**Kick-off: wire-free robotic lawn mower**

Owners of family gardens want the lawn kept short without burying a boundary wire, and without going round the edges by hand afterwards. We will build a battery robotic mower for them, 60,000 a year. Gardens that already have a boundary wire must be able to use it.

**Work**
- 1,000 m² mown within a 12-hour day, on slopes up to 25%.
- A swath of at least 200 mm, with the cut adjustable from 25 to 50 mm without touching the underside.
- After an edging pass along a wall, no more than 50 mm of grass left standing.

**Fits what we already sell**
- Our 18 V, 2 Ah pack: 70 x 96 x 24 mm, 380 g. Mean draw 20 W, 50 minutes a charge.
- Our 28 V dock. Its two contacts meet the mower from the front, 122 mm apart and about 205 mm above the ground.
- Our dock shelter, with clear room 750 mm long, 500 mm wide and 310 mm high.

**Handling and safety**
- One person carries it: 14 kg at most. What is fastened to it must stay put through 10 g jolts in handling.
- It lives outdoors and gets hosed down: IP45.
- EN 50636-2-107 applies. The mower must notice a bump from any side and being lifted, and its blades must stop within 2 s. Feet and fingers must be kept from the blades.
- Owners change blades themselves.

**Cost and factory**
Works cost is to stay under €320. We mould plastics and assemble garden machines by hand with powered screwdrivers. Drilling is the only machining that we can give a moulding.

# The design

**What the brief asks of the machine**

I take 12.6 kg as the design mass, so the weight is 124 N. A 25% slope pulls back with 30 N, and I allow 12 N for rolling on grass. For shocks I put half the weight on one wheel, 62 N, and triple it to 185 N.

**1. Two driven wheels in front, two casters behind**

Four driven wheels would grip better. Two more gearmotors at 0.7 kg each bring the mass to 14.0 kg before their wheels and housings, and double one of the dearest bought parts. The mass limit rules them out.

The wheels are 244 mm across. With 150 mm wheels the axle would lie 75 mm up, and a 42 mm gearmotor would reach down to 54 mm, below the 61 mm belly. At 122 mm it clears the belly, and the roof still stays under 280 mm.

Each wheel needs 42 N x 0.122 m / 2 = 2.6 Nm. The 150:1 planetary gearmotor gives 3 Nm rated and 6 Nm peak, at 36 rpm or 0.46 m/s.

A 6901 bearing carries the wheel, 34 mm inside the tyre's crown. With the gearbox's own support about 20 mm further in, the shock loads it with 185 x 54 / 20 = 500 N, against a static rating of about 1.4 kN. The shaft is weakest at its 8 mm flats. Taken as an 8 mm round, it sees 185 x 15 / 50 = 56 MPa in bending and 60 MPa in torsion at 6 Nm, which is light for steel.

Each caster is a bent 8 mm stainless spindle in two 608 bearings. At its 2.5 mm cross hole the shock gives about 185 x 24 / 23.6 = 188 MPa. Even annealed 304 yields only at about 210 MPa, but the hole's edge sees roughly twice the 188, so its fatigue life is still to be worked out.

**2. One disc for the lawn, one for the border**

The main disc cuts a 220 mm circle, 150 mm behind the axle. The body's half width is 223 mm, so a straight run along a wall leaves 113 mm. One disc that left only 50 mm would need a 173 mm radius. Its axis is 194 mm from the caster swivels, whose wheels sweep 64 mm, so they would collide.

I add a 130 mm disc on the centre line, 343 mm behind the axle. When the mower turns on its drive wheels, the tail swings past the wall. The flap's corner swings at 436 mm and the blades at 408 mm, so 28 mm remains. A disc at one side would serve one hand of turn only.

Both discs run directly on brushless motors: 40 W at 2,300 rpm and 25 W at 3,200 rpm. Each carries three free-swinging blades. A free-turning aluminium skid plate lies under the main disc, so the spinning disc doesn't rub the grass.

**3. A deck that rises level**

A hinged deck would set the two discs, 193 mm apart, to different heights. One carrier therefore holds both motors and slides on two 8 mm rods. One rod runs in bronze bushes and the other in a slot, so the moulded spacing may stray.

A Tr8 x 2 screw lifts it from 20 to 55 mm and holds without current. Its rated 80 N needs about 80 x 3.5 x 0.24 = 67 Nmm, and the stepper gives 120. The deck, at about 2 kg, and the bellows ask for some 30 N.

**4. One dry room, closed by rubber**

Sealing each board and motor separately would mean many small housings. Instead, two PP-GF30 chassis halves close on a foam cord, pressed from 5 to 3.5 mm by 14 screws. The pack, most boards and the gearmotors sit inside. Two bellows let the deck move, lip seals close the axles, and a membrane vent evens the pressure.

**5. The whole shell is the bumper**

A rubber strip on the nose would miss the tail, which swings sideways. The ASA body therefore floats on four posts, 8 mm every way and 8 mm upward. Each post's bending spring gives 1.8 N/mm, about 7 N/mm together.

At full speed the mower carries 0.5 x 12.6 x 0.46² = 1.3 J. The springs take 0.5 x 7.2 x 8² = 230 Nmm, or 0.23 J, so four rubber buffers end the travel. Magnets and Hall sensors read float and lift through the chassis wall. The body pulls off its posts, so the carrying handle is on the chassis. Someone who lifts by the shell could still drop the chassis on their feet, so before the mower is released, slack, releasable straps that hold through 10 g jolts must tie the two together. About 10 kg then hangs from the shell, which makes 1 kN at 10 g. Still to be worked out are anchors that spread this load over the 3.5 mm shell, enough slack for the float and the lift, and a release that a hand can reach with the body on.

A lift by the handle leaves the body seated and its sensors still, so no mower may be sold until a grip switch in the handle stops the blades. It must answer to any grip, gloved or bare, but not to wet grass, and a broken lead must stop the blades too. Its place, its force and a sealed way for its lead through the chassis wall are still to be worked out. The model still lacks both the straps and this switch.

**6. Keeping feet and fingers out**

The main guard comes down to the blades at the sides and rear, and is raised 13 mm in front for standing grass. The edge disc works at the tail, where a foot can reach. Its guard has bars about 8 mm apart and an aluminium comb underneath.

**7. Finding the way, and stopping**

A satellite receiver sits high under the roof. Four coil boards read an existing wire. The stop button, a broken console lead or the watchdog clears a latch that brakes every motor without the controller. I estimate the main disc's inertia at 0.0008 kg m², so rated torque stops it in 0.0008 x 241 / 0.15 = 1.3 s.

**Making it at 60,000 a year**

- Outer shell: ASA for sunlight, injection moulded. A thermoformed shell would need hand trimming and glued-on bosses.
- Skirt, flap, front insert and caster wheels: moulded PP. Tyres: TPE, moulded onto their wheels. Console window: moulded PC. Chassis, guards and drive wheels: PP-GF30.
- Carrier, discs and motor housings: PA6-GF30, for stiffness.
- Post caps and heads: moulded acetal; the caps guide sliding stems. Bellows, gaiters and sockets: moulded EPDM.
- Hubs: sintered stainless steel, pressed to shape; the cutter hubs' screw holes are drilled and tapped.
- Blades, skid plate, comb, charging strips and lift bracket: stamped.
- Guide rods: turned. Blade screws: cold-headed. Caster spindles and springs: bent or wound. Gaskets: die-cut foam.
- Bearing seats stay as moulded, since we can only drill. Shoulders, caps and nuts hold the bearings.
- Bought: motors, bearings, seals, pack, receiver, display, encoder, vent and the other screws.

**Cables**

Looms run along both sides of the chassis floor in moulded forks. The cutting motors' leads have slack for the lift, and the lid's leads can be plugged with the lid held 160 mm up.

**Assembly and service**

1. Build drive units, carrier, posts and console on side benches.
2. Fit caster bearings, drive units, rods, lift motor and bellows to the lower chassis.
3. Lower the carrier, screw on its nut, then tighten the floating motor bracket, so that screw and rods line up.
4. Fit motors, guards, discs, skid plate and comb.
5. Fit pack and boards, plug in the lid and close it.
6. Add casters and wheels, press on the body, then fit flap and covers.

The main blades' screws come out through three holes in the skid plate, and the blades slide out above it. The comb leaves an edge blade's screw free once it is turned to the front.

**Check against the brief**

- 1,000 m² in 12 hours: to be tested. Lanes of 0.2 m at 0.46 m/s take 3 hours, in four runs with about an hour's charging each; turns add to this.
- 25% slope: torque met straight uphill, 2.6 of 3 Nm with 12 N of rolling drag. Turning on the slope and grip on wet grass are to be tested, once the front wheels' share of the weight uphill is worked out.
- Swath: met, 220 mm. Cut: met, 20 to 55 mm.
- Border: 28 mm at best and 40 mm between sweeps 200 mm apart, with the flap touching. Any safety gap adds to this, and one above 10 mm would miss the 50 mm unless the sweeps lie closer, so the gap that the steering needs is to be worked out and tested.
- Pack: its size is met. 20 W for 50 minutes takes 17 of 36 Wh, but the draw is to be tested.
- Dock contacts: met, 122 mm apart, about 205 mm up.
- Shelter: met, about 673 x 446 mm and under 280 mm high.
- Mass: met as drawn, 12.6 of 14 kg. The straps, their anchors and the grip switch must fit into the 1.4 kg left.
- 10 g jolts: not met for the body while only its posts hold it. The pack's 37 N put about 10 MPa into its holder; the whole machine is to be tested.
- Lift sensing: not met, as a lift by the handle goes unnoticed. Sensing a lift by the shell is to be tested.
- IP45, bump sensing, the 2 s stop and the standard's probes: to be tested. The rest of EN 50636-2-107, tilt sensing included, must still be worked through clause by clause.
- Existing boundary wire: provided for, to be tested.
- Blade change by the owner: met, from below.
- Cost: not costed, so the €320 stays open until parts, moulding and assembly are priced. Two driven wheels, direct-driven discs and bearing seats left as moulded serve it.

Weak spots, of which I accept only the first:
- The charging strips are bonded and can't be changed alone.
- Cover and wheel-cap snaps hold on 0.6 mm ledges. If moulding tolerances leave too little of them for the 10 g jolts, they must be deeper.
- The stop button's short guides let it rock by 7°. A push on its edge may lower the magnet by only 3.5 x 9.5 / 29 = 1.1 mm, so the sensor must trip within that, or the guides must grow.
- The PP skirt may be brittle in hard frost, so it needs an impact-modified grade, tried cold.
- The deck doesn't ride over obstacles. If it alone took a full-speed hit, the lead screw could come near yield, so this load must be worked out and a first article must try it. If the screw yields, the carrier needs a stop against the chassis.

design.py (build123d, millimetres) builds the pieces and their assembly, and ends with product, the parts list, where each made piece names the folder of its shop programs. Its other words: bodies: what moves as one, the first standing still; joins: how the copies of a body hold; joints: a tree, each at 0 in the pose drawn; stops: copies that meet at the end of a range; loops: pins that close a linkage; couples: gears, screws, belts and cables; rolls: how it runs on the floor; springs: their two ends; cables: drawn only; order: each copy with the way it comes from, and how far; show: about six seconds of the product at work; along: threaded on before the wire is fixed; flexes: a piece that bends as the hinge; yearly: how many are made in a year; spec: the ratings, loads, sizes and flows of such a product; drives: what moves each axis; unit: two parts of one bought reducer or screw. Part 1 of 4:

FILE: design.py
import functools
import math

from build123d import *

# x is the mower's left, y points to the tail; the origin lies on the ground under the drive axle.

DRAFT = 0.0175  # 1 degree, as a slope
WALL, BODY_WALL, SKIRT_WALL, CHASSIS_WALL, WHEEL_WALL = 3, 3.5, 3.8, 4, 3.8
SEAM = 0.4  # gap between the shell's panels
CORNER, RIB_ROOT = 0.5, 0.25  # inside radii as shares of the wall: where walls meet, and at the roots of ribs and bosses

# ---------------------------------------------------------------- the shell's form
ROOF = [  # y, height on the centre line, then (x, z) of spine edge, valley, fender ridge and outer edge
    (-275, 102, (88, 90), (114, 81), (160, 62), (200, 42)),
    (-208, 155, (86, 146), (111, 142), (158, 128), (198, 106)),
    (-184, 171, (84, 162), (108, 160), (157, 151), (196, 130)),
    (-160, 186, (82, 177), (106, 174), (157, 173), (195, 153)),
    (-139, 197, (79, 190), (105, 183), (157, 202), (196, 180)),
    (-119, 207, (76, 201), (104, 192), (158, 226), (198, 205)),
    (-97, 218, (73, 213), (103, 202), (159, 241), (201, 225)),
    (-53, 234, (70, 229), (102, 217), (160, 262), (204, 246)),
    (-20, 242, (71, 238), (101, 225), (161, 272), (206, 256)),
    (18, 247, (75, 242), (101, 230), (162, 279), (207, 263)),
    (52, 250, (80, 244), (103, 233), (162, 279), (207, 263)),
    (100, 253, (85, 246), (108, 235), (149, 263), (203, 242)),
    (142, 254, (86, 247), (112, 234), (137, 246), (196, 217)),
    (185, 252, (86, 246), (113, 232), (137, 224), (188, 197)),
    (235, 247, (86, 242), (112, 230), (138, 216), (174, 196)),
    (300, 237, (84, 233), (107, 222), (131, 211), (157, 198)),
    (345, 230, (74, 227), (96, 217), (117, 209), (139, 200)),
    (384, 225, (54, 223), (76, 215), (97, 207), (118, 198)),
    (408, 215, (50, 213), (72, 208), (93, 201), (114, 192)),
    (455, 190, (50, 188), (72, 183), (93, 176), (114, 167)),
]
ROOF_BLEND, ROOF_REACH, ROOF_ROWS = 8, 255, 48
FLANK = [  # nose to tail: the belt line, the shoulder above it, and the width of the bumper's ledge
    ((0, -233, 93), (0, -224, 143), 5),
    ((30, -232, 93), (30, -223, 143), 5),
    ((56, -230, 93), (56, -220, 143), 5),
    ((63, -229, 94), (63, -219, 143), 5),
    ((87, -223, 113), (85, -214, 143), 4),
    ((95, -221, 116), (92, -212, 144), 4),
    ((129, -209, 122), (125, -201, 146), 3),
    ((165, -192, 126), (160, -184, 149), 2),
    ((197, -171, 127), (191, -166, 151), 2),
    ((213, -152, 127), (202, -151, 162), 2),
    ((217, -136, 127), (205, -136, 179), 2),
    ((220, -104, 160), (208, -106, 211), 1),
    ((222, -60, 210), (210, -62, 242), 1),
    ((223, 0, 232), (212, 0, 259), 1),
    ((223, 50, 228), (213, 55, 260), 1),
    ((221, 98, 188), (209, 104, 238), 1),
    ((218, 136, 134), (202, 145, 212), 1),
    ((210, 186, 138), (193, 186, 193), 1),
    ((193, 255, 148), (175, 250, 192), 1),
    ((171, 317, 156), (154, 308, 198), 1),
    ((144, 363, 161), (130, 353, 201), 1),
    ((115, 400, 165), (104, 390, 199), 1),
    ((97, 413, 165), (90, 404, 203), 1),
    ((50, 419, 165), (48, 411, 211), 1),
    ((0, 421, 165), (0, 414, 212), 1),
]
SHOULDER_BLEND, FOOT_BLEND = 7, 10
BELT_STEP, BELT_FROM, BELT_TO = 1.4, 88, 255  # the step over the bumper, and its ends along the belt line from the nose
FLANK_FOOT, FLANK_RUN, FLANK_SKY = 20, 16, 320  # the side wall's lofts run past all that is cut from them

# Outlines are corners (x, y, radius); a symmetric one is given by its left half.
PANEL, RECESS = 2.8, 3.1  # the covers' wall, and the depth of their bed in the body
NOSE_EDGE = [(69, -84, 16), (88, -206)]
HATCH_EDGE = [(86, 109), (70, -12, 20), (0, -17, 400)]
HATCH_TAIL = [(60, 139, 14), (0, 141, 400)]
COVER_EDGE = [(135, -189, 200), (189, -157, 18), (199, -112, 150), (200, -72, 8), (178, -52, 14), (178, 16, 14), (205, 38, 12), (203, 100, 200), (189, 175, 400), (158, 276, 12)]
COVER_HEEL = (99, 238, 12)
COVER = [(0, -82, 400), *NOSE_EDGE, *COVER_EDGE, COVER_HEEL, *HATCH_EDGE]
HATCH = [*HATCH_EDGE[::-1], *HATCH_TAIL]
NOSE = [(0, -250), (91, -250), *NOSE_EDGE[::-1], (0, -82, 400)]
FINGER_GROOVE = [(152, 287, 4), (104, 253, 10), (99, 238, 20)]  # behind the top cover, to pull it off
BED = [(0, -250), (91, -250), NOSE_EDGE[1], *COVER_EDGE[:-1], (160, 270, 12), *FINGER_GROOVE, HATCH_EDGE[0], *HATCH_TAIL]
BED_UNDERSIDE = [(0, -270), (240, -270), (240, -72), (203, -69), (181, -50, 11), (181, 14, 11), (208, 36), (240, 40), (240, 290), (152, 290), (102, 255, 13), (96, 238, 20), (83, 117), (61, 142, 17), (0, 144, 400)]
BED_CORE = [(0, -230), (80, -230), (80, -198), (131, -180), (182, -152), (191, -110), (191, -77), (171, -56), (171, 20), (196, 42), (195, 100), (181, 173), (153, 268), (107, 236), (92, 104), (58, 133), (0, 134)]
BED_RIM = 2.1  # the bed's floor is thinner round its edge, where it meets the shoulder
PLATE = [(0, -75), (64, -75, 10), (64, -21, 10), (0, -21)]
PLATE_THICK = 1.1
ARCH = [(-107, 20), (-141, 126, 12), (-120, 166, 60), (-84, 210, 60), (-35, 234, 100), (42, 240, 50), (100, 204, 90), (131, 172, 40), (141, 146), (104, 20)]  # y, z
BUMPER_FOOT = 54
BODY_FOOT = [(-300, BUMPER_FOOT), (-60, BUMPER_FOOT), (100, 143), (255, 160, 400), (400, 177, 100), (470, 177)]  # y, z; from the arch back it is the skirt's seam
NOSE_FRONT = [(0, 95), (59, 95, 10), (90, 117), (120, 140), (120, 260), (0, 260)]  # x, z
NOSE_WINDOW_Y = -201
INSERT_NOTCH = [(0, 40), (90, 40), (68, 65, 10), (0, 65)]  # x, z
TAIL_PANEL = [(0, 160), (110, 160), (81, 201, 8), (0, 203)]  # x, z: the skirt rises into the body here
ARCH_INSIDE = 190

# The covers' tabs: x, y, height of the catch, and the way that they face
COVER_TABS = [(176, -142, 164, 0), (112, -112, 180, 0), (188, 98, 227, 0), (158, 232, 186, 0), (106, 216, 217, 90)]
HATCH_TABS = [(66, 12, 224, 0), (75, 104, 229, 0)]
TAB_WIDE, TAB_THICK, TAB_TIP, TAB_EYE, TAB_ROOT = 11, 1.4, 4, (6, 3.5), 28
NIB_WIDE, NIB_GRIP = 5, 0.6
EYE_SILL = [(-5, 0.35), (-0.3, 0.35), (0.8, -0.75)]  # x, z: a ramp of 45 degrees, so that a pull of about 9 N frees a tab

# Console recess, module cover and charging tower
RECESS_FLOOR = [(0, 167, 400), (56, 169, 14), (69, 293, 60), (54, 377, 14), (0, 380, 400)]
RECESS_AT, RECESS_SLOPE, RECESS_FLARE = (0, 284, 224), -5, 0.8
MODULE_FOOT = [(0, -8, 400), (61, -3, 16), (72, 105, 30), (56, 132, 16), (0, 134, 400)]
MODULE_TOP = [(0, 25, 400), (37, 27, 7), (44, 96, 20), (38, 110, 7), (0, 111, 400)]
MODULE_AT, MODULE_SLOPE, MODULE_HIGH = (0, 27, 268), -3, 31
TOWER = [(0, -203, 400), (50, -201, 9), (50, -60, 9), (0, -60, 400)]
TOWER_AT, TOWER_SLOPE, TOWER_HIGH, TOWER_LEAN, TOWER_RAKE, TOWER_EDGE = (0, -202, 203), 7, 70, 0.12, 0.24, 7
TOWER_SLITS, TOWER_SLIT = [(33, -215)], (1.4, 3)
NOSE_SCREWS = [(32, -182, 182), (32, -148, 195)]  # x, y, height of the seat
WING_TAIL, WING_NOSE, WING_OUT, WING_THICK, HOLDER_WALL = -136, -197, 11, 4.4, 1.6
STRIP_LONG, STRIP_LIP, STRIP_THICK, STRIP_TAG = 46, 4.3, 0.8, 6.3  # its tag takes a 6.3 x 0.8 flat receptacle

# Rear skirt: top, cheek, waist, shoulder and foot of each section, from the arch back
SKIRT = [
    ((224, 70), (222, 70, 130), (213, 70, 58), (213, 70, 50), (213, 70)),
    ((219, 136), (216, 140, 136), (205, 148, 78), (208, 148, 66), (213, 148)),
    ((212, 186), (209, 188, 128), (195, 192, 95), (208, 194, 80), (216, 194)),
    ((194, 255), (191, 255, 134), (180, 252, 117), (206, 260, 95), (216, 262)),
    ((172, 317), (169, 316, 139), (161, 313, 125), (197, 323, 102), (209, 328)),
    ((145, 364), (143, 362, 141), (137, 358, 127), (155, 373, 105), (164, 380)),
    ((116, 401), (114, 399, 142), (111, 396, 129), (119, 409, 107), (124, 415)),
    ((93, 403), (97, 414, 142), (95, 410, 130), (100, 419, 108), (103, 425)),
    ((48, 410), (50, 421, 142), (50, 417, 130), (50, 426, 106), (51, 432)),
    ((0, 413), (0, 423, 142), (0, 419, 130), (0, 428, 106), (0, 434)),
]
SKIRT_TOP, SKIRT_BOTTOM = 225, 20
SKIRT_FOOT = [(40, 44), (282, 45, 30), (336, 79, 60), (389, 86, 2), (391, 80, 2), (412, 88), (470, 88)]  # y, z
SKIRT_SCREWS = [(171, 216, 98, 172), (121, 349, 123, 180)]  # x, y, foot and seat of the tower
FLAP_TOP, FLAP_FOOT = [(0, 432, 480), (125, 402)], [(0, 450, 480), (125, 418)]
FLAP_HIGH, FLAP_LOW, FLAP_WIDE = 98, 37, (116, 107)
FLAP_PANEL, FLAP_SUNK, FLAP_LIP = [(72, 431), (39, 417)], 2.5, (57, 3)  # the sunk panel's corners at foot and top; its lip's half width and height
FLAP_SCREWS = [(66, 403), (90, 400)]
INSERT_SCREWS = [(42, -224)]
INSERT_FACE = [(0, -244, 480), (100, -227), (100, -190), (0, -190)]
INSERT_SEAT, INSERT_BACK, INSERT_STEP = 58, -212, 59.5

# Screws for plastics: outside, pilot, clearance hole and boss
BIG_SCREW, BIG_PILOT, BIG_CLEAR, BIG_BOSS = 4.2, 3.3, 4.6, 8.6
SMALL_SCREW, SMALL_PILOT, SMALL_CLEAR, SMALL_BOSS = 2.9, 2.3, 3.2, 6
BOARD_SCREW, BOARD_PILOT, BOARD_CLEAR, BOARD_BOSS, BOARD_PILOT_DEEP = 2.2, 1.7, 2.4, 4.6, 5.6

# Body posts
POSTS = [(130, -62), (120, 170)]
SOCKET_D, SOCKET_LOW = 15, 209
BUMP_SENSORS, BUMP_MAGNET_D, BUMP_MAGNET_LOW, BUMP_MAGNET_OFF = [(45, 118)], 12, 215.5, 9
BUMP_STOPS, BUFFER, BUFFER_LOW, FLOAT = [(128, -14), (127, 122)], (16, 24, 14), 199, 8  # a rubber sleeve on a tower of the lid, in a ring under the body
STOP_RING_WALL, STOP_RING_LOW = 2.4, 201
RECEIVER_AT, RECEIVER_D = 64, 56
PLATE_GATE, BODY_GATE, GATE_HOLE = (0, -48), (0, 122), 6  # the sprues are drilled out here

# Drive wheels
AXLE_HIGH, WHEEL_D, TYRE_WIDE, WHEEL_FACE = 122, 244, 33, 206
TYRE_R, TYRE_CROWN, RIM_R, LUGS = 118, -21, 112, 20  # two staggered rows of lugs meet at the crown
RING_OUT, RING_IN, RING_NOTCH, RING_PAD = 106, 98, 8, 4
CAP_WALL, CAP_DEEP, SPOKES, SPOKE_WIDE, CAP_BOSS = 2.6, 7, 6, 36, 48
CAP_TABS_R, CAP_CATCH = 66, -22
HUB_FLATS, HUB_LONG, HUB_SLEEVE = 22, 16, 15
WHEEL_ROOT = 1  # the radius at the roots of its ribs and inside its rim
WHEEL_WEB = -19.8  # the wheel is drawn along z, its outer face at 0

# Console, drawn square to its own slope with the jog wheel at the origin
CONSOLE_AT, CONSOLE_SLOPE = (0, 284, 216), -6
CONSOLE = [(0, -125, 400), (61, -123, 14), (75, 9, 60), (59, 100, 14), (0, 102, 400)]
WINDOW = [(0, -112), (39, -112, 12), (57, 8, 14), (32, 34, 8), (0, 34)]
STOP = [(0, 43), (44, 43, 6), (38, 82, 6), (0, 82)]
CONSOLE_TOP, CONSOLE_WALL, CONSOLE_FOOT, WINDOW_THICK = -1.5, 2.5, -16, 2.5
JOG_BASE_D, JOG_D, JOG_TOP_D, JOG_LOW, JOG_HIGH = 50, 39, 30, 4.5, 18
KEY_AT, KEY_SIZE, KEY_TRAVEL, KEY_PLAY, JOG_TRAVEL = -36, (34, 11), 0.3, 0.4, 0.5
STOP_LOW, STOP_HIGH, DISPLAY_AT = 2, 11, -79.5

# Chassis
CHASSIS = [(0, -140), (118, -140, 14), (152, -104, 20), (152, 196, 20), (86, 256, 20), (86, 352, 20), (52, 390, 14), (0, 390)]
RIM, FLANGE_TOP, FLANGE_OUT, GROOVE = 158, 154, 5, (-2.2, 3.2)
DECK, GROOVE_FLOOR, SEAL_HIGH = RIM + CHASSIS_WALL, RIM - 3.5, 5
CHASSIS_CORNER, CHASSIS_EDGE, CHASSIS_ROOT = (share * CHASSIS_WALL for share in (CORNER, 1 + CORNER, RIB_ROOT))
FRONT_FLOOR, MAIN_FLOOR, HIGH_FLOOR = 61, 87, 115
FLOOR = [(-200, FRONT_FLOOR), (12, FRONT_FLOOR, 8), (22, MAIN_FLOOR, 6), (288, MAIN_FLOOR, 8), (296, HIGH_FLOOR, 6), (450, HIGH_FLOOR)]  # y, z
CHASSIS_SCREWS = [(62, -149.5), (161.5, -88), (161.5, 50), (161.5, 165), (112, 245), (95.5, 335), (30, 399.5)]
WALL_RIBS, BELLY_RIBS = (-70, -46, 68, 88, 108, 128, 148, 184), [(118, -126), (142, -86), (142, -46), (142, -6)]
SIDE_GUARDS, SIDE_GUARD_LOW = [(130, 208), (143, 196)], 42
HANDLE, HANDLE_AT, HANDLE_LOW, HANDLE_X, HANDLE_KNEE = (22, 22), -189, 62, 52, -156  # the carrying handle, behind the bumper
LID_TABS, LID_TAB_LOW = [(108, -140, -90), (152, -20, 0), (152, 150, 0), (119, 226, 48)], 144  # x and y on the tub's outline, and the way that they face
DOME = [(0, -102), (90, -102, 20), (94, 150, 60), (85, 256, 60), (85, 352, 20), (51, 389, 14), (0, 389)]
DOME_TOP, DOME_FRONT = 213, [(-110, 172), (-24, 213, 30)]
PLATEAU_OPENING = [(-42, -58, 6), (42, -58, 6), (42, 30, 6), (-42, 30, 6)]
INLET_AT, INLET_PANEL, VENT_AT, VENT_HOLE = (12, -112), 3, (120, 90), 12
BATTERY, BATTERY_AT, HOLDER_SEAT = (70, 96, 24), -42, 80  # five 18650 cells side by side
BATTERY_SCREWS, BATTERY_PAD, PAD_SQUEEZED = [(44, -68), (44, -28)], (50, 40, 3), 2
FORK_X, FORKS, FORK_NOTCH, FORK_TOP = 78, (70, 130, 190), (6, 102), 115  # they hold the looms along the floor
MAIN_BOARD, MAIN_BOARD_Y, MAIN_BOARD_LOW, BOARD_SLOTS = (200, 84), -127, 69, [(30, 0), (80, 0)]
BOARD_RAIL_TOP, BOARD_RAIL_GRIP, LID_SLOT_LOW = 138, 3, 148
LOOP_BOARD, LOOP_BOARDS, LOOP_STAND, LOOP_HOLES = (22, 64), [(112, -68, 74), (61, 326, 128)], 9, 27
RADIO_BOARD, RADIO_AT, RADIO_SEAT, RADIO_HOLES = (76, 44), 6, 203, [(33, -17), (33, 17)]
HALL_BOARD, HALL_PIN, HALL_REACH = (-14, -6.5, 24, 6.5), 7, 19  # the screw is at the origin; a pin and the sensor lie along x
RECEIVER_HIGH, RECEIVER_PCD = 30, 40
MAIN_PLUGS = {  # x and z
    "left front lift": (88, 141), "left rear lift": (73, 141), "left collision": (58, 141), "charge": (0, 140), "console": (-20, 141), "radio": (-40, 141),
    "right collision": (-58, 141), "right rear lift": (-73, 141), "right front lift": (-88, 141),
    "left drive": (80, 124), "main motor": (46, 124), "battery": (4, 122), "lift motor": (-18, 122), "edge motor": (-46, 124), "right drive": (-80, 124),
    "home": (8, 110), "left front loop": (88, 80), "left rear loop": (88, 89), "right rear loop": (-88, 89), "right front loop": (-88, 80),
}
CONSOLE_PLUG, RADIO_PLUGS = (-22, -24), 22

# Drive units, along the axle
PAD_X, GASKET_THICK, WALL_HOLE = 152.2, 1, 48
HOUSING_SCREWS, HOUSING_BOSS_TOP, HOUSING_CAP = [(x, y) for x in (-25, 25) for y in (-20, 20)], 161, 2.5
PAD = (68, 60)
GEARBOX_FACE, GEARBOX_D, GEARBOX_LONG, GEARBOX_PCD, DRIVE_MOTOR_LONG = 146, 42, 48, 35, 46
AXLE_D, AXLE_SEAT, AXLE_FLAT, AXLE_END = 12, 10, 8, 202
AXLE_BEARING, AXLE_SEAL = (12, 24, 6), (12, 22, 7)

# Cutting deck, drawn with the blades at z = 0
CUT_HEIGHT, CUT_RANGE = 40, (20, 55)
# The edge disc lies on the centre line: it trims a border as the mower turns on its drive wheels, either way, and the tail sweeps along it
MAIN_AT, EDGE_AT, LIFT_AT, ROD_X = 150, 343, 250, 42
MAIN_PIVOT, EDGE_PIVOT = 85, 40
BLADE_LONG, BLADE_WIDE, BLADE_THICK, BLADE_REACH, BLADE_HOLE = 35, 18, 0.6, 24.6, 5.8  # cutting circles of 220 and 130
BLADE_BEVEL = 20
DISC_LOW, DISC_SEAT, DISC_SCREW_R = 1.2, 17, 17
MOTOR_FACE, MOTOR_D, MOTOR_PCD, MAIN_MOTOR_LONG, EDGE_MOTOR_LONG = 30, 46, 32, 56, 36
CUP_D, CUP_WALL, CARRIER_LOW = 54, 2.4, 108
GUARD_TOP, GUARD_WALL, MAIN_GUARD_R, EDGE_GUARD_R = MOTOR_FACE - WALL, 3, 117, 72
GUARD_MOUTH, GUARD_PAD_R = 14, 19.8  # where the grass comes in, the rims lie this far above the blades
GUARD_TAIL, GUARD_TAIL_LEAN = 71.4, 0.27  # the edge guard's tail leans like the flap: its reach at the blades' level, and its slope
COMB_PITCH, COMB_TEETH, COMB_POSTS, COMB_ROOT, COMB_FRONT, COMB_TOOTH = 12, 11, (3, 11), 44, 33, 6.6  # teeth to each side of the tail, and those that take a screw
BELLOWS_D, BELLOWS_WALL, BELLOWS_SQUEEZED, BELLOWS_HOLE, GROMMET_BORE, GROMMET_LIP = 84, 1.2, 1, 64, 57, (2.5, 2)
CUTTER_HUB, HUB_NECK, HUB_FLANGE = (9, 26), 14, 44
BEARING = (8, 22, 7)  # 608
SKID_D, SKID_THICK, SKID_TOP, SKID_SCREW_R, SKID_BORE, SKID_ACCESS = 196, 2.5, -5, 17, 23, 11
ROD_D, ROD_LOW, ROD_TOP, ROD_KNURL, ROD_GROOVE = 8, 91, 186, 18, (7, 0.95)  # groove for DIN 6799 7
GUIDE_TUBE, BUSH = (96, 126), (8, 12, 8)
STEPPER_SIDE, STEPPER_LONG, STEPPER_FACE, STEPPER_PITCH, LEAD, LEAD_SCREW_LONG = 35, 28, 121, 26, 2, 58  # NEMA 14, Tr8 x 2
BRACKET, BRACKET_THICK, BRACKET_SCREWS, BRACKET_HOLE, BRACKET_ACCESS = (36, 70), 2, 28, 5.6, 10  # the motor floats 0.7 each way until its bracket is tightened
HOME_MAGNET, HOME_SEAT = (22, 212), 118

# Casters
CASTERS, CASTER_D, CASTER_WIDE, TRAIL = [(132, 292)], 80, 36, 24
SPINDLE_D, SPINDLE_TOP, SPINDLE_ARM, SPINDLE_SIDE, SPINDLE_END, SPINDLE_BEND = 8, 170, 86, -29, 20, 10
CASTER_TUBE_LOW, CASTER_HUB = 106, (-17, 14)

# Posts
WELL_D, WELL_FLOOR, POST_LIFT, POST_SCREW = 21, 137, 8, 19
WELL_CORNER, WELL_MOUTH, WELL_ROOT = 1, 0.8, 1.5  # radii at a well's floor, at its mouth inside the O-ring's land, and under the deck
STEM_D, STEM_TOP, SPIGOT_D = 12, 169, 11.7
BEND_WIRE, BEND_COIL_D, BEND_PITCH, BEND_TURNS, BEND_GRIP = 2.4, 12.4, 3.2, 8.5, 2  # the spring screws tight on slider and head, by two turns each
BEND_SPRING = (STEM_TOP, STEM_TOP + BEND_TURNS * BEND_PITCH + BEND_WIRE)
CAP_NECK, HEAD_NECK, HEAD_FLANGE, CUFF_HIGH, BEAD = 21, 13, 17, 2.2, 1.2  # each cuff of a gaiter lies behind a bead
BALL_D, BALL_AT = 10, 214
POST_TILT = round(math.degrees(math.asin(FLOAT / (BALL_AT - sum(BEND_SPRING) / 2))), 2)
POST_RING, RECEIVER_RING, MOTOR_RING, ENCODER_RING = (24, 1.5), (48, 1.5), (40, 1.5), (7, 1.5)  # O-rings: bore and cord


# ---------------------------------------------------------------- sketches and features
def between(a, b, t):
    return a + (b - a) * t


def whole(half):
    """A symmetric outline from its left half."""
    return [*half, *((-p[0], *p[1:]) for p in half[::-1] if p[0])]


def pairs(places):
    """Places on the left, and their mirror images."""
    return [(side * p[0], *p[1:]) for p in places for side in (1, -1)]


def oblong(x0, y0, x1, y1, radius=0):
    return [(x0, y0, radius), (x1, y0, radius), (x1, y1, radius), (x0, y1, radius)]


def centred(size, radius=2):
    return oblong(-size[0] / 2, -size[1] / 2, size[0] / 2, size[1] / 2, radius)


def polar(radius, degrees):
    return radius * math.cos(math.radians(degrees)), radius * math.sin(math.radians(degrees))


def turns(corners):
    """For each corner: its place, the ways into and out of it, and the angle between them."""
    spots = [Vector(p[0], p[1]) for p in corners]
    ways = [(b - a).normalized() for a, b in zip(spots, spots[1:] + spots[:1])]
    return [(spot, into, out, math.atan2(into.cross(out).Z, into.dot(out))) for spot, into, out in zip(spots, ways[-1:] + ways, ways)]


def grown(corners, grow):
    """The corners (x, y, radius) of an outline, moved outward by grow."""
    bends, moved = turns(corners), []
    hand = math.copysign(1, sum(bend for *_, bend in bends))
    for corner, (spot, into, out, bend) in zip(corners, bends):
        spot += (into + out).normalized().cross(Vector(0, 0, 1)) * (grow * hand / math.cos(bend / 2))
        if abs(bend) > 1e-4:
            moved.append((spot.X, spot.Y, max(corner[2] + grow * hand * math.copysign(1, bend), 0.3) if len(corner) > 2 and corner[2] else 0))
    return moved


def outline(corners, grow=0.0):
    """A sketch from corners (x, y) or (x, y, radius), moved outward by grow."""
    corners, marks, edges = grown(corners, grow), [], []
    for (*_, radius), (spot, into, out, bend) in zip(corners, turns(corners)):
        reach, inward = radius * math.tan(abs(bend) / 2), (out - into).normalized()
        marks.append((spot - into * reach, spot + inward * radius * (1 / math.cos(bend / 2) - 1), spot + out * reach) if radius else (spot,))
    for mark, following in zip(marks, marks[1:] + marks[:1]):
        edges += [Edge.make_three_point_arc(*mark)] if len(mark) > 1 else []
        edges.append(Edge.make_line(mark[-1], following[0]))
    return Face(Wire(edges))


def prism(corners, low, high, grow=0.0, plane=Plane.XY):
    return Solid.extrude(plane.offset(low) * outline(corners, grow), plane.z_dir * (high - low))


def stepped(corners, *levels, plane=Plane.XY):
    """An outline lofted straight through levels (height, grow): drafted walls, steps and chamfers. Between sharp corners the sides are planes."""
    if any(radius for *_, radius in grown(corners, 0)):
        return Solid.make_loft([(plane.offset(z) * outline(corners, grow)).outer_wire() for z, grow in levels], ruled=True)
    rings = [[plane.from_local_coords((x, y, z)) for x, y, _ in grown(corners, grow)] for z, grow in levels]
    sides = [(low[k - 1], low[k], high[k], high[k - 1]) for low, high in zip(rings, rings[1:]) for k in range(len(low))]
    return Solid(Shell([Face(Wire.make_polygon(face)) for face in (rings[0], *sides, rings[-1])]))


def drafted(corners, root, tip, grow=0.0, slope=DRAFT, plane=Plane.XY):
    """A prism that narrows from its root to its tip."""
    return stepped(corners, (root, grow), (tip, grow - slope * abs(tip - root)), plane=plane)


def turned(*profile):
    """A half section (r, z) or (r, z, radius), revolved about z."""
    return Solid.revolve(Plane.XZ * outline(profile), 360, Axis.Z)


def peg(d, root, tip, slope=DRAFT):
    """A round boss or cored hole, d across at its root."""
    return turned((0, root), (d / 2, root), (d / 2 - slope * abs(tip - root), tip), (0, tip))


def at(places, shape):
    return [Pos(*p) * shape for p in places]


def around(count, shape, start=0):
    return [Rot(0, 0, start + 360 * k / count) * shape for k in range(count)]


def with_mirror(*shapes):
    return [*shapes, *(s.mirror(Plane.YZ) for s in shapes)]


def blend(shape, first, second, radius):
    """Rounds those edges of a shape where the surfaces of two solids meet."""
    shells = Compound(first.shells()), Compound(second.shells())
    return shape.solid().fillet(radius, [edge for edge in shape.edges() if all(shell.distance_to(edge @ 0.5) < 0.02 for shell in shells)])


def round_top(solid, radius):
    return solid.fillet(radius, solid.faces().sort_by(Axis.Z)[-1].edges())


def inside_corners(part, *levels):
    """The edges where walls, ribs and bosses rise from the level faces at these heights."""
    floors = [face for face in part.faces().filter_by(Plane.XY) if any(abs(face.center().Z - z) < 0.001 for z in levels)]
    ups = {edge: floor.normal_at() for floor in floors for edge in floor.edges()}
    return [edge for wall in part.faces() for edge in wall.edges() if edge in ups and (wall.center() - edge @ 0.5).dot(ups[edge]) > 0.01 and abs(wall.normal_at(edge @ 0.5).Z) < 0.9]


def rooted(rib, level, radius, way=1):
    """A rib with a radius round its root, on a strip of the floor from which it rises (way 1) or hangs (-1)."""
    size = rib.bounding_box()
    footed = (rib + prism(oblong(size.min.X, size.min.Y, size.max.X, size.max.Y), level, level - way / 2, radius + 0.3)).solid()
    return footed.fillet(radius, inside_corners(footed, level))


FRONT = Plane((0, 0, 0), (1, 0, 0), (0, -1, 0))  # sketches in x and z, extruded toward the nose


def eased(table, count):
    """Rows at even steps of the first column, on curves that pass through the table without overshoot."""
    rates = [[(v - u) / (b[0] - a[0]) for u, v in zip(a, b)] for a, b in zip(table, table[1:])]
    slopes = [rates[0], *([2 * p * q / (p + q) if p * q > 0 else 0 for p, q in zip(a, b)] for a, b in zip(rates, rates[1:])), rates[-1]]
    rows = []
    for i in range(count):
        s = between(table[0][0], table[-1][0], i / (count - 1))
        k = max(j for j in range(len(table) - 1) if table[j][0] <= s)
        h = table[k + 1][0] - table[k][0]
        t = (s - table[k][0]) / h
        rows.append([(1 + 2 * t) * (1 - t) ** 2 * a + t * (1 - t) ** 2 * h * p + t * t * (3 - 2 * t) * b + t * t * (t - 1) * h * q for a, b, p, q in zip(table[k], table[k + 1], slopes[k], slopes[k + 1])])
    return rows


# ---------------------------------------------------------------- the shell's surfaces
@functools.cache
def roof_net():
    """The roof's control points, row by row."""
    net = []
    for y, crown, *rest in eased([(y, crown, *(v for p in rest for v in p)) for y, crown, *rest in ROOF], ROOF_ROWS):
        spine, valley, ridge, edge = (Vector(x, y, z) for x, z in zip(rest[::2], rest[1::2]))
        mid = Vector(spine.X / 2, y, between(crown, spine.Z, 0.2))
        near = lambda a, b: a + (b - a) * min(ROOF_BLEND / (b - a).length, 0.3)
        fall = (edge - ridge) * ((ROOF_REACH - edge.X) / (edge.X - ridge.X))
        net.append([Vector(0, y, crown), mid, near(spine, mid), near(spine, valley), near(valley, spine), near(valley, ridge), near(ridge, valley), near(ridge, edge), between(ridge, edge, 0.62) + Vector(0, 0, 1), edge, edge + fall * 0.5, edge + fall])
    return [[Vector(-p.X, p.Y, p.Z) for p in row[:0:-1]] + row for row in net]


@functools.cache
def roof_lines(depth):
    """The roof's cross sections, depth below its surface."""
    net, lines = roof_net(), []
    for i, row in enumerate(net):
        before, after, points = net[max(i - 1, 0)], net[min(i + 1, len(net) - 1)], []
        for j, p in enumerate(row):
            across = (row[j + 1] - p).normalized() + (p - row[j - 1]).normalized() if 0 < j < len(row) - 1 else row[max(j, 1)] - row[max(j, 1) - 1]
            normal = across.cross(after[j] - before[j]).normalized()
            points.append(p - Vector(normal.X, 0, normal.Z) * (depth / (1 - normal.Y**2)))
        lines.append(Edge.make_bspline(points, [0] * 3 + list(range(len(points) - 2)) + [len(points) - 3] * 3, 3))
    return lines


@functools.cache
def under_roof(depth):
    """All that lies more than depth below the roof."""
    sections = []
    for line in roof_lines(depth):
        corners = [line @ 1, Vector(ROOF_REACH, (line @ 1).Y, -50), Vector(-ROOF_REACH, (line @ 0).Y, -50), line @ 0]
        sections.append(Wire([line, *(Edge.make_line(a, b) for a, b in zip(corners, corners[1:]))]))
    return Solid.make_loft(sections)


@functools.cache
def roof_layer(top, bottom):
    """The sheet between two depths below the roof."""
    return Solid.make_loft([Wire([a, Edge.make_line(a @ 1, b @ 1), b, Edge.make_line(b @ 0, a @ 0)]) for a, b in zip(roof_lines(top), roof_lines(bottom))])


def all_round(half):
    return [Vector(p) for p in whole(half)]


def outward(ring):
    """Level unit normals of a ring that runs anticlockwise."""
    ways = [Vector(b.X - a.X, b.Y - a.Y).normalized() for a, b in zip(ring, ring[1:] + ring[:1])]
    return [(a + b).normalized().cross(Vector(0, 0, 1)) for a, b in zip(ways[-1:] + ways, ways)]


def ring_wire(ring, spans=4):
    """A smooth closed line along these control points, in edges of a few spans."""
    edges = []
    for k in range(0, len(ring), spans):
        points = [ring[(k + i) % len(ring)] for i in range(-2, min(spans, len(ring) - k))]
        points = [between(*points[:2], 0.5), *points[1:-1], between(*points[-2:], 0.5)]
        edges.append(Edge.make_bspline(points, [0] * 2 + list(range(len(points) - 1)) + [len(points) - 2] * 2, 2))
    return Wire(edges)


@functools.cache
def inside_flank(depth):
    """All that lies more than depth inside the bumper, the arches and the tail's sides."""
    belt, shoulder = all_round([r[0] for r in FLANK]), all_round([r[1] for r in FLANK])
    widths, normals = [r[2] for r in FLANK + FLANK[-2:0:-1]], outward(belt)
    ledge = [p + n * w - Vector(0, 0, 2 * w + 2) for p, n, w in zip(belt, normals, widths)]
    foot = [Vector(p.X, p.Y, FLANK_FOOT) + n * (DRAFT * (p.Z - FLANK_FOOT)) for p, n in zip(ledge, normals)]
    above = [b + (b - a).normalized() * FLANK_RUN for a, b in zip(belt, shoulder)]
    sky = [Vector(p.X, p.Y, FLANK_SKY) for p in above]
    wires = [ring_wire([p - n * depth for p, n in zip(ring, normals)]) for ring in (foot, ledge, belt, above, sky)]
    sides = [Face.make_surface_from_curves(a, b) for low, high in zip(wires, wires[1:]) for a, b in zip(low.edges(), high.edges())]
    return Solid(Shell([Face(wires[0]), *sides, Face(wires[-1])]))


@functools.cache
def skin(depth):
    return under_roof(depth) & inside_flank(depth)


def round_shoulder(part, depth):
    """A part of the skin, with the edge between roof and flank rounded."""
    return blend(part, under_roof(depth), inside_flank(depth), SHOULDER_BLEND - depth)


# ---------------------------------------------------------------- body and covers
def tilted(place, degrees):
    """A plane through place, turned about x, whose sketches keep the mower's x and y."""
    return Plane(Pos(*place) * Rot(degrees, 0, 0) * Pos(-place[0], -place[1], 0))


def screw_boss(root, tip, d=BIG_BOSS):
    return peg(d + 2 * DRAFT * abs(root - tip), root, tip)


def pilot(mouth, depth, d=BIG_PILOT):
    """A cored hole for a thread-forming screw; depth is signed."""
    return peg(d + 0.1, mouth, mouth + depth, DRAFT / 2)


def magnet_seat(d, mouth, depth):
    """A seat for a glued magnet, 3 thick, cored out behind it; depth is signed."""
    return peg(d + 0.15, mouth, mouth + math.copysign(3, depth), 0) + peg(d - 1.2, mouth, mouth + depth, DRAFT / 2)


def tab_eye(reach=5):
    return prism([*EYE_SILL, (reach, EYE_SILL[-1][1]), (reach, TAB_EYE[1]), (EYE_SILL[0][0], TAB_EYE[1])], -TAB_EYE[0] / 2, TAB_EYE[0] / 2, plane=FRONT)


def tab(root=TAB_ROOT):
    """A springy tab with an eye; the nib's underside is the origin, and the nib comes from +x."""
    half, flare = TAB_THICK / 2, root * DRAFT / 1.5
    blade = prism([(-half - flare, root), (-half, -TAB_TIP), (0, -TAB_TIP), (half, -1.5), (half + flare, root)], -TAB_WIDE, TAB_WIDE, plane=FRONT)
    return (blade & drafted(oblong(-5, -TAB_WIDE / 2 - 0.4, 5, TAB_WIDE / 2 + 0.4), root, -TAB_TIP, slope=DRAFT / 1.5)) - tab_eye()


TAB_SLOT = oblong(-TAB_THICK / 2 - 1.2, -TAB_WIDE / 2 - 0.3, TAB_THICK / 2 + 0.2, TAB_WIDE / 2 + 0.3)


def tab_slot():
    """The room for a tab, less the nib that catches in its eye."""
    wall = TAB_THICK / 2 + 0.2
    nib = prism([(wall + 1, -1), (wall - 0.2 - NIB_GRIP, -1), (wall - 0.2 - NIB_GRIP, 0.8), (wall + 0.2, 3), (wall + 1, 3)], -NIB_WIDE / 2, NIB_WIDE / 2, plane=FRONT)
    return drafted(TAB_SLOT, -0.5, TAB_ROOT + 6, slope=-DRAFT) - nib


def tab_places(table):
    return [Pos(x, y, z) * Rot(0, 0, way if x > 0 else 180 - way) for x, y, z, way in pairs(table)]


def at_tabs(table, shape):
    return [place * shape for place in tab_places(table)]


def side_prism(profile, grow=0.0):
    return prism(profile, -300, 300, grow, Plane.YZ)


def arches():
    return with_mirror(prism(ARCH, ARCH_INSIDE, 300, plane=Plane.YZ))


def below_body(grow=0.0):
    """All that lies under the body's lower edge."""
    return side_prism([(BODY_FOOT[0][0], 0), *BODY_FOOT, (BODY_FOOT[-1][0], 0)], grow) + prism(whole(TAIL_PANEL), -470, -380, grow, FRONT)


def insert_notch(grow=0.0):
    return prism(whole(INSERT_NOTCH), 222, 300, grow, FRONT)


def nose_room(grow):
    return prism(whole(NOSE), 60, 300, grow) & prism(whole(NOSE_FRONT), 50, 300, grow, FRONT)


def nose_window():
    return nose_room(SEAM / 2) & prism(oblong(-150, -300, 150, NOSE_WINDOW_Y), 0, 300)


def console_recess(depth):
    return stepped(whole(RECESS_FLOOR), (-depth, depth * 0.5), (30, depth * 1.3 + 30 * RECESS_FLARE), plane=tilted(RECESS_AT, RECESS_SLOPE))


def rounded_skin():
    half = round_shoulder(skin(0) & prism(oblong(0, -300, 300, 500), 0, 400), 0)
    return half + half.mirror(Plane.YZ)


@functools.cache
def body_form(depth):
    """The body as a solid, depth under its surface: the covers' bed, the console's recess and the seats of the nose."""
    if depth:
        form = skin(depth) - (prism(whole(BED_UNDERSIDE), 100, 300, depth - BODY_WALL) - under_roof(RECESS + depth * BED_RIM / BODY_WALL))
        form -= prism(whole(BED_CORE), 100, 300) - under_roof(RECESS + depth)
    else:
        form = rounded_skin() - (prism(whole(BED), 100, 300, SEAM / 2) - under_roof(RECESS))
    seats = [Pos(x, y) * Rot(0, 0, 90) * peg(16.5 - 1.6 * depth, z - 28 - depth, z - depth, 2 * DRAFT) for x, y, z in pairs(NOSE_SCREWS)]
    return (form - console_recess(depth)).fuse(*seats)


def wall_between(outer, inner):
    """The wall between two forms that stand on one floor, the second inside the first."""
    (foot, *outside), (mouth, *inside) = (form.faces().sort_by(Axis.Z) for form in (outer, inner))
    return Solid(Shell([Face(foot.outer_wire(), [mouth.outer_wire()]), *outside, *inside]))


def insert_lugs():
    """Bosses behind the bumper that take the front insert's screws."""
    lug = screw_boss(INSERT_SEAT, INSERT_SEAT + 14) + drafted(oblong(-1.1, -13, 1.1, 0), INSERT_NOTCH[-1][1] + 1, INSERT_SEAT + 13)
    return at(pairs(INSERT_SCREWS), lug)


# Two magnets, one north and one south down, straddle each collision sensor on a diagonal
BUMP_MAGNETS = pairs([(x + dx, y + dy) for x, y in BUMP_SENSORS for dx, dy in (polar(way * BUMP_MAGNET_OFF, 45) for way in (-1, 1))])


def stop_ring():
    """Meets a buffer of the lid when the body has floated to the end, whichever way."""
    bore = BUFFER[1] + 2 * FLOAT + DRAFT * (BUFFER_LOW + BUFFER[2] - STOP_RING_LOW)
    return peg(bore + 2 * STOP_RING_WALL, STOP_RING_LOW, 270, -DRAFT / 2) - peg(bore, STOP_RING_LOW, 271, DRAFT / 2)


def roof_roots(body):
    """The edges along which the stop rings, the posts' tubes, the nose's seats and the console's recess meet the roof."""
    loops = {edge: edge.bounding_box() for edge in body.edges().filter_by(GeomType.BSPLINE) if edge.is_closed}
    tubes = [edge for edge, size in loops.items() if size.size.X > SOCKET_D + 0.2 and any(math.dist(p[:2], (size.center().X, size.center().Y)) < 1 for p in pairs(BUMP_STOPS + POSTS + NOSE_SCREWS))]
    recess, roof = console_recess(BODY_WALL).shell(), under_roof(BODY_WALL).shell()
    return tubes + [edge for edge in body.edges() if recess.distance_to(edge @ 0.5) < 0.02 and roof.distance_to(edge @ 0.5) < 0.02]


def fender_creases(body):
    """The edges inside the fenders, along which the roof and the rim of the cover's bed meet the flank."""
    flank, roofs = inside_flank(BODY_WALL).shell(), [under_roof(depth).shell() for depth in (BODY_WALL, RECESS + BED_RIM)]
    middles = {edge: edge @ 0.5 for edge in body.edges() if edge.length > 5}
    return [edge for edge, p in middles.items() if abs(p.X) > ARCH_INSIDE and flank.distance_to(p) < 0.02 and any(roof.distance_to(p) < 0.02 for roof in roofs)]

def belt_step():
    """The shadow line from the nose's corner along the bumper; it fades out at the arch."""
    belt, sections = ring_wire(all_round([r[0] for r in FLANK])), []
    start = belt.param_at_point(belt.closest_points(Vertex(FLANK[0][0]))[0])
    for k in range(11):
        along = start + between(BELT_FROM, BELT_TO, k / 10) / belt.length
        way, deep = belt % along, between(BELT_STEP, -0.5, (k / 10) ** 8)
        out = Vector(way.Y, -way.X).normalized()
        sections.append((Plane(belt @ along, out, out.cross(Vector(0, 0, 1))) * outline([(-deep, 0.3), (4, 0.3), (4, 14), (-deep - 0.4, 14)])).outer_wire())
    return Solid.make_loft(sections)


def make_body():
    with BuildPart() as body:
        add(wall_between(body_form(0), body_form(BODY_WALL)))
        console_window = prism(whole(RECESS_FLOOR), -10, 10, -1.5, tilted(RECESS_AT, RECESS_SLOPE))
        add([*arches(), below_body(), insert_notch(), nose_window(), console_window], mode=Mode.SUBTRACT)
        add(with_mirror(belt_step()), mode=Mode.SUBTRACT)
        # sockets for the covers' tabs and the posts, the bump stops' rings, and bosses for magnets, skirt and insert
        sockets = at_tabs(COVER_TABS + HATCH_TABS, drafted(TAB_SLOT, 0, TAB_ROOT, 1.6, -DRAFT))
        tubes = at(pairs(POSTS), peg(SOCKET_D + 5.6, 250, SOCKET_LOW) - peg(SOCKET_D + 0.1, SOCKET_LOW, 251, DRAFT / 2))
        bosses = [Pos(x, y) * (screw_boss(230, seat) - pilot(seat, 40)) for x, y, _, seat in pairs(SKIRT_SCREWS)]
        seats = at(BUMP_MAGNETS, screw_boss(260, BUMP_MAGNET_LOW, BUMP_MAGNET_D + 3) - magnet_seat(BUMP_MAGNET_D, BUMP_MAGNET_LOW, 40))
        add(Compound(sockets + tubes + seats + at(pairs(BUMP_STOPS), stop_ring()) + bosses[:2]) & under_roof(RECESS + 1.5))
        fillet(roof_roots(body.part), CORNER * BODY_WALL)
        add([Compound(bosses[2:]) & under_roof(1.5), Compound(insert_lugs()) & inside_flank(BODY_WALL / 2)])
        add(at_tabs(COVER_TABS + HATCH_TABS, tab_slot()) + at(pairs(INSERT_SCREWS), pilot(INSERT_SEAT, 15)), mode=Mode.SUBTRACT)
        # ways for the nose's screws, the charging lead and the receiver
        with Locations(*[(x, y, z) for x, y, z in pairs(NOSE_SCREWS)]):
            Cylinder(BIG_CLEAR / 2, 10, mode=Mode.SUBTRACT)
        with Locations((0, -165, 180)):
            Cylinder(8, 40, mode=Mode.SUBTRACT)
        with Locations((0, RECEIVER_AT, 245)):
            Cylinder(RECEIVER_D / 2 + 12, 30, mode=Mode.SUBTRACT)
        with Locations((*BODY_GATE, 245)):
            Cylinder(GATE_HOLE / 2, 30, mode=Mode.SUBTRACT)
        fillet(fender_creases(body.part), CORNER * BODY_WALL)
    return body.part


def plate_room(grow):
    return prism(whole(PLATE), 200, 260, grow)


def make_top_cover():
    with BuildPart() as cover:
        add(roof_layer(0, PANEL))
        add(prism(whole(COVER), 100, 300, -SEAM / 2), mode=Mode.INTERSECT)
        add(roof_layer(-4, PLATE_THICK) & plate_room(SEAM), mode=Mode.SUBTRACT)
        add(Compound(at_tabs(COVER_TABS, tab())) & under_roof(PANEL - 0.6))
        with Locations((*PLATE_GATE, 235)):
            Cylinder(GATE_HOLE / 2, 30, mode=Mode.SUBTRACT)
    return cover.part


def make_name_plate():
    with BuildPart() as plate:
        add(roof_layer(-0.15, PLATE_THICK - 0.12))
        add(plate_room(0), mode=Mode.INTERSECT)
    return plate.part


@functools.cache
def module_form(depth):
    """The roof with the hump over the satellite receiver, depth under its surface."""
    plane = tilted(MODULE_AT, MODULE_SLOPE)
    levels = [(MODULE_FOOT, -MODULE_HIGH, -2), (MODULE_TOP, 0, 1.5)]
    hump = round_top(Solid.make_loft([(plane.offset(z - depth * 0.95) * outline(whole(edge), grow - depth * 0.4)).outer_wire() for edge, z, grow in levels], ruled=True), 9 - depth)
    roof = under_roof(depth) & prism(oblong(-100, -40, 100, 160), 200 - depth, 300, depth)
    return blend(roof + hump, roof, hump, FOOT_BLEND + depth)


def make_module_cover():
    with BuildPart() as hatch:
        add(module_form(0))
        add(prism(whole(HATCH), 200, 300, -SEAM / 2), mode=Mode.INTERSECT)
        add(module_form(PANEL), mode=Mode.SUBTRACT)
        add(Compound(at_tabs(HATCH_TABS, tab())) & under_roof(PANEL - 0.6))
    return hatch.part


TOWER_PLANE = tilted(TOWER_AT, TOWER_SLOPE)


def tower(depth):
    """The charging tower, with a rounded top edge."""
    levels = [Pos(0, z * TOWER_RAKE, z) * outline(whole(TOWER), -(z + TOWER_EDGE) * TOWER_LEAN - depth) for z in (-TOWER_HIGH, -depth)]
    return round_top(Solid.make_loft([(TOWER_PLANE * level).outer_wire() for level in levels], ruled=True), TOWER_EDGE - depth)


@functools.cache
def tower_form(depth):
    roof = under_roof(depth) & prism(oblong(-110, -270, 110, -30), 60 - depth, 300, depth)
    return blend(roof + tower(depth), roof, tower(depth), FOOT_BLEND + depth)


@functools.cache
def nose_form(depth):
    return round_shoulder(tower_form(depth) & inside_flank(depth), depth)


# The contact holder is drawn on the tower's left flank: x out of it, y along the tower's top, z up it.
HOLDER_LEAN = math.degrees(math.atan(TOWER_LEAN))
HOLDER_PLACE = TOWER_PLANE.location * Pos(TOWER[1][0], 0, -TOWER_EDGE) * Rot(0, -HOLDER_LEAN, 0)
WING_TOP = TOWER_EDGE + 1.6
STRIP_Y, STRIP_Z = WING_TAIL - 4 - STRIP_LONG / 2, WING_TOP - WING_THICK - STRIP_THICK


def tag_window(reach=60):
    """The way for a strip's tag through the tower's flank."""
    return TOWER_PLANE.location * prism(oblong(STRIP_Y - 6, -10, STRIP_Y + 6, 0.6 - PANEL), 41, reach, plane=Plane.YZ)


def make_nose():
    with BuildPart() as nose:
        add(nose_form(0))
        add(nose_form(PANEL), mode=Mode.SUBTRACT)
        add(nose_room(-SEAM / 2), mode=Mode.INTERSECT)
        add(Compound([Pos(x, y) * (screw_boss(225, z) - pilot(z, 30)) for x, y, z in pairs(NOSE_SCREWS)]) & tower(PANEL / 2))
        add(with_mirror(tag_window()), mode=Mode.SUBTRACT)
        add(at(pairs(TOWER_SLITS), drafted(centred(TOWER_SLIT, 0.3), 145, 185, slope=-DRAFT * 0.6)), mode=Mode.SUBTRACT)
    return nose.part


HOLDER_PLAN = [(0, WING_TAIL - 0.4), (20, WING_TAIL - 2, 5), (12, WING_NOSE + 2, 5), (0, WING_NOSE + 1.5)]
WING = [(-5, WING_TOP - 0.1), (0, WING_TOP), (WING_OUT - 3, WING_TOP - 0.2), (WING_OUT, WING_TOP - 1.5), (WING_OUT, STRIP_Z + 2.6), (WING_OUT - 1.8, STRIP_Z + STRIP_THICK + 0.09), (0, STRIP_Z + STRIP_THICK), (-5, STRIP_Z + STRIP_THICK)]  # x, z
WING_PLAN = [(-6, WING_TAIL - 0.2), (0, WING_TAIL), (WING_OUT + 1, WING_TAIL - 2), (WING_OUT + 1, WING_NOSE + 10), (3, WING_NOSE + 1.3), (0, WING_NOSE + 1.1), (-6, WING_NOSE + 1.3)]


def holder_room(top):
    """The plate's outline; its front edge follows the tower's rake."""
    plans = [Pos(0, 0, z) * outline([(x, y + (y < STRIP_Y) * (z - WING_TOP + 3) * TOWER_RAKE, *radius) for x, y, *radius in HOLDER_PLAN]) for z in (-60, top)]
    return Solid.make_loft([plan.outer_wire() for plan in plans], ruled=True)


@functools.cache
def make_left_contact_holder():
    """The plate on the tower's flank that guides the dock's contact, with the wing that carries the strip."""
    into_place = HOLDER_PLACE.inverse()
    with BuildPart() as holder:
        add(tower_form(-HOLDER_WALL).moved(into_place) & holder_room(WING_TOP - 3))
        add(prism(WING, 100, 250, plane=FRONT) & prism(WING_PLAN, -10, 20))
        add(tower_form(0).moved(into_place), mode=Mode.SUBTRACT)
        add(prism(oblong(STRIP_Y - STRIP_TAG / 2 - 0.15, STRIP_Z - 0.25, STRIP_Y + STRIP_TAG / 2 + 0.15, STRIP_Z + STRIP_THICK), -4, 3, plane=Plane.YZ), mode=Mode.SUBTRACT)
    return holder.part


def make_right_contact_holder():
    with BuildPart() as holder:
        add(make_left_contact_holder().mirror(Plane.YZ))
    return holder.part


STRIP_ROOT, STRIP_TAG_END, STRIP_TAG_HOLE, STRIP_EDGE, STRIP_BEND = 1.9, -13, -9, WING_OUT + 0.05, 3 * STRIP_THICK


def make_charging_strip():
    """Drawn about the middle of its length, with its underside at z = 0."""
    t, edge = STRIP_THICK, STRIP_EDGE
    with BuildPart() as strip:
        add(prism([(STRIP_ROOT, 0), (edge + t, 0, STRIP_BEND + t), (edge + t, STRIP_LIP), (edge, STRIP_LIP), (edge, t, STRIP_BEND), (STRIP_ROOT, t)], -STRIP_LONG / 2, STRIP_LONG / 2, plane=FRONT))
        add(prism(oblong(STRIP_TAG_END, -STRIP_TAG / 2, STRIP_ROOT, STRIP_TAG / 2), 0, t))
        with Locations((STRIP_TAG_HOLE, 0, t)):
            Hole(1)
    return strip.part


def skirt_rings(depth):
    """The skirt's five rings, depth inside its surface; they close ahead of the arch's rear edge."""
    rings = [all_round([(0, 60, row[0][2]), *row]) for row in ([(*r[k], SKIRT_TOP if k == 0 else SKIRT_BOTTOM)[:3] for r in SKIRT] for k in range(5))]
    normals, moved = outward(rings[1]), [[] for _ in rings]
    for i, n in enumerate(normals):
        slopes = [Vector((b[i] - a[i]).dot(n), (b[i] - a[i]).Z).normalized() for a, b in zip(rings, rings[1:])]
        for k, (a, b) in enumerate(zip(slopes[:1] + slopes, slopes + slopes[-1:])):
            mitre = (a + b) / (1 + a.dot(b))
            moved[k].append(rings[k][i] + n * (depth * mitre.Y) - Vector(0, 0, depth * mitre.X * (k % 2)))
    return moved


@functools.cache
def skirt_form(depth):
    return Solid.make_loft([ring_wire(ring, 3) for ring in skirt_rings(depth)], ruled=True)


def below_skirt():
    return side_prism([(SKIRT_FOOT[0][0], 0), *SKIRT_FOOT, (SKIRT_FOOT[-1][0], 0)])


def ahead_of_skirt():
    return side_prism([(0, 0), ARCH[-1], ARCH[-2], (ARCH[-2][0], 260), (0, 260)])


def skirt_tower(foot, seat, depth):
    return peg(14.5 + 2 * DRAFT * (seat - foot) - 2 * depth, foot - depth, seat - (TOWER_ROOF if depth else 0))


FLAP_LUG, FLAP_WALL, TOWER_ROOF = 128, 3.2, 2.8


def make_skirt():
    with BuildPart() as skirt:
        add(skirt_form(0))
        add(skirt_form(SKIRT_WALL), mode=Mode.SUBTRACT)
        add(below_body(-SEAM), mode=Mode.INTERSECT)
        add([below_skirt(), ahead_of_skirt()], mode=Mode.SUBTRACT)
        # towers that reach up to the body, each tied to the waist, and bosses for the flap
        ties = [Pos(x, y) * Rot(0, 0, math.degrees(math.atan2(y - 170, x + 60)) + fan) * drafted(oblong(0, -1.4, 34, 1.4), foot + 0.5, foot + 30, slope=DRAFT * 0.6) for x, y, foot, _ in SKIRT_SCREWS for fan in (-28, 28)]
        ties += [Pos(x, y) * drafted(oblong(-1.3, 0, 1.3, 25), FLAP_LUG, FLAP_HIGH + 10) for x, y in FLAP_SCREWS]
        add(Compound(with_mirror(*ties)).fuse() & skirt_form(SKIRT_WALL / 2))
        add([Pos(x, y) * skirt_tower(foot, seat, 0) for x, y, foot, seat in pairs(SKIRT_SCREWS)])
        add([Pos(x, y) * (skirt_tower(foot, seat, 2.2) + peg(BIG_CLEAR, seat - 4, seat + 1, 0)) for x, y, foot, seat in pairs(SKIRT_SCREWS)], mode=Mode.SUBTRACT)
        add(at(pairs(FLAP_SCREWS), screw_boss(FLAP_LUG, FLAP_HIGH)))
        add(at(pairs(FLAP_SCREWS), pilot(FLAP_HIGH, FLAP_LUG - FLAP_HIGH - 2.5)), mode=Mode.SUBTRACT)
    return skirt.part


def flap_wall(shift, top):
    """All that lies ahead of the flap's face, moved toward the tail by shift."""
    levels = ((FLAP_FOOT, FLAP_LOW - 1), (FLAP_TOP, FLAP_HIGH + 1))
    return Solid.make_loft([(Pos(0, shift, z) * outline(whole([*edge, (edge[-1][0], 370), (0, 370)]))).outer_wire() for edge, z in levels], ruled=True) & prism(oblong(-200, 300, 200, 500), 0, top)


def flap_form(depth):
    """The flap as a solid, with its middle panel sunk between two shallow bevels."""
    bevels = [Pos(0, y - depth, z) * outline(whole([(0, -10), (x - 32, -10), (x + 32, 10), (0, 10)])) for (x, y), z in zip(FLAP_PANEL, (FLAP_LOW - 1, FLAP_HIGH + 1))]
    return flap_wall(-depth, FLAP_HIGH - depth) - (Solid.make_loft([level.outer_wire() for level in bevels], ruled=True) - flap_wall(-FLAP_SUNK - depth, FLAP_HIGH + 1))


def flap_sides():
    return prism(whole([(0, FLAP_LOW), (FLAP_WIDE[0], FLAP_LOW), (FLAP_WIDE[1], FLAP_HIGH + 1), (0, FLAP_HIGH + 1)]), -470, -395, plane=FRONT)


def make_flap():
    with BuildPart() as flap:
        add(flap_form(0))
        add(flap_form(FLAP_WALL), mode=Mode.SUBTRACT)
        add(flap_sides(), mode=Mode.INTERSECT)
        add(drafted(oblong(-FLAP_LIP[0], 400, FLAP_LIP[0], 460), FLAP_LOW, FLAP_LOW + FLAP_LIP[1], slope=0.5) & (flap_wall(0, FLAP_HIGH) - flap_wall(-FLAP_WALL, FLAP_HIGH)))
        with Locations(*[(x, y, FLAP_HIGH) for x, y in pairs(FLAP_SCREWS)]):
            Hole(BIG_CLEAR / 2, 5)
    return flap.part


def insert_face(depth):
    return stepped(whole(INSERT_FACE), (40, -depth * 1.2), (70, -depth * 0.8 - 0.6))


def make_front_insert():
    with BuildPart() as insert:
        add(prism(whole(INSERT_NOTCH), -INSERT_BACK, 300, -SEAM, FRONT) & prism(oblong(-100, -300, 100, 0), INSERT_SEAT - WALL, 100))
        add(insert_face(0), mode=Mode.INTERSECT)
        add(insert_face(WALL) & prism(oblong(-100, -300, 100, 0), INSERT_SEAT, 100), mode=Mode.SUBTRACT)
        add(prism(oblong(-90, -300, 90, -200), INSERT_STEP, 68) - drafted(whole(INSERT_FACE), INSERT_SEAT, 70, -1.3), mode=Mode.SUBTRACT)
        with Locations(*[(x, y, INSERT_SEAT) for x, y in pairs(INSERT_SCREWS)]):
            Hole(BIG_CLEAR / 2, 5)
    return insert.part


# ---------------------------------------------------------------- drive wheels
def star(radius, steps, flat=14, ramp=18):
    """A circle of short chords that steps in to a flat, or out to a round pad, between the spokes."""
    corners = []
    for k in range(SPOKES):
        mid, step = 360 / SPOKES * (k + 0.5), steps[k % 2]
        corners += [(*polar(radius, mid - 36), 90), (*polar(radius, mid - 24), 90), (*polar(radius, mid - ramp), 3), (*polar(radius + step, mid - flat), 3)]
        corners += [(*polar(radius + step + 0.5, mid), 90)] if step > 0 else []
        corners += [(*polar(radius + step, mid + flat), 3), (*polar(radius, mid + ramp), 3)]
    return corners


RING_EDGE = star(RING_OUT, (1 - RING_NOTCH, RING_PAD))
CAP_EDGE = star(RING_IN, (-RING_NOTCH, -RING_NOTCH - RING_PAD), 12, 17)
WHEEL_BACK = -TYRE_WIDE - 3
HEXAGON = [polar(HUB_FLATS / math.sqrt(3), a) for a in range(0, 360, 60)]
HUB_END = WHEEL_WEB - HUB_LONG


def wheel_form(depth):
    """The wheel's front as a solid: the bright ring, the rim under the tyre and the dish that takes the cap."""
    drum = turned((0, WHEEL_BACK - depth), (RIM_R + 0.5 - depth, WHEEL_BACK - depth), (RIM_R - depth, -6 - depth, WHEEL_ROOT if depth else 0), (0, -6 - depth))
    ring = drafted(RING_EDGE, -7 - depth, -depth, 0.1 - depth)
    dish = drafted(CAP_EDGE, 1, WHEEL_WEB + WHEEL_WALL - depth, 0.4 + depth * 0.6)
    return drum + ring - dish


def make_wheel():
    with BuildPart() as wheel:
        add(wheel_form(0))
        add(wheel_form(WHEEL_WALL), mode=Mode.SUBTRACT)
        fillet(inside_corners(wheel.part, WHEEL_WEB + WHEEL_WALL), CORNER * WHEEL_WALL)
        # ribs behind the web, the socket for the hub and the sockets for the cap's tabs
        rib = drafted(oblong(14, -1.35, RIM_R - 1.2, 1.35), -1, WHEEL_BACK + 3, slope=DRAFT * 0.6)
        add(Compound(around(12, rib, 15)) & wheel_form(WHEEL_WALL / 2))
        add(Compound(around(12, rooted(rib, WHEEL_WEB, WHEEL_ROOT, -1), 15)) & prism(CAP_EDGE, WHEEL_BACK, WHEEL_WEB + 1, 2))
        add(drafted(HEXAGON, WHEEL_WEB + 1, HUB_END, 3.4))
        add(drafted(HEXAGON, HUB_END - 1, WHEEL_WEB, 0.2, DRAFT / 2), mode=Mode.SUBTRACT)
        add(around(4, Pos(CAP_TABS_R, 0, CAP_CATCH) * drafted(TAB_SLOT, 0, 5, 1.6, -DRAFT)))
        add(around(4, Pos(CAP_TABS_R, 0, CAP_CATCH) * tab_slot()), mode=Mode.SUBTRACT)
        with Locations((0, 0, WHEEL_WEB + WHEEL_WALL)):
            Hole(HUB_SLEEVE / 2 + 0.15, WHEEL_WALL + 1)
    return wheel.part
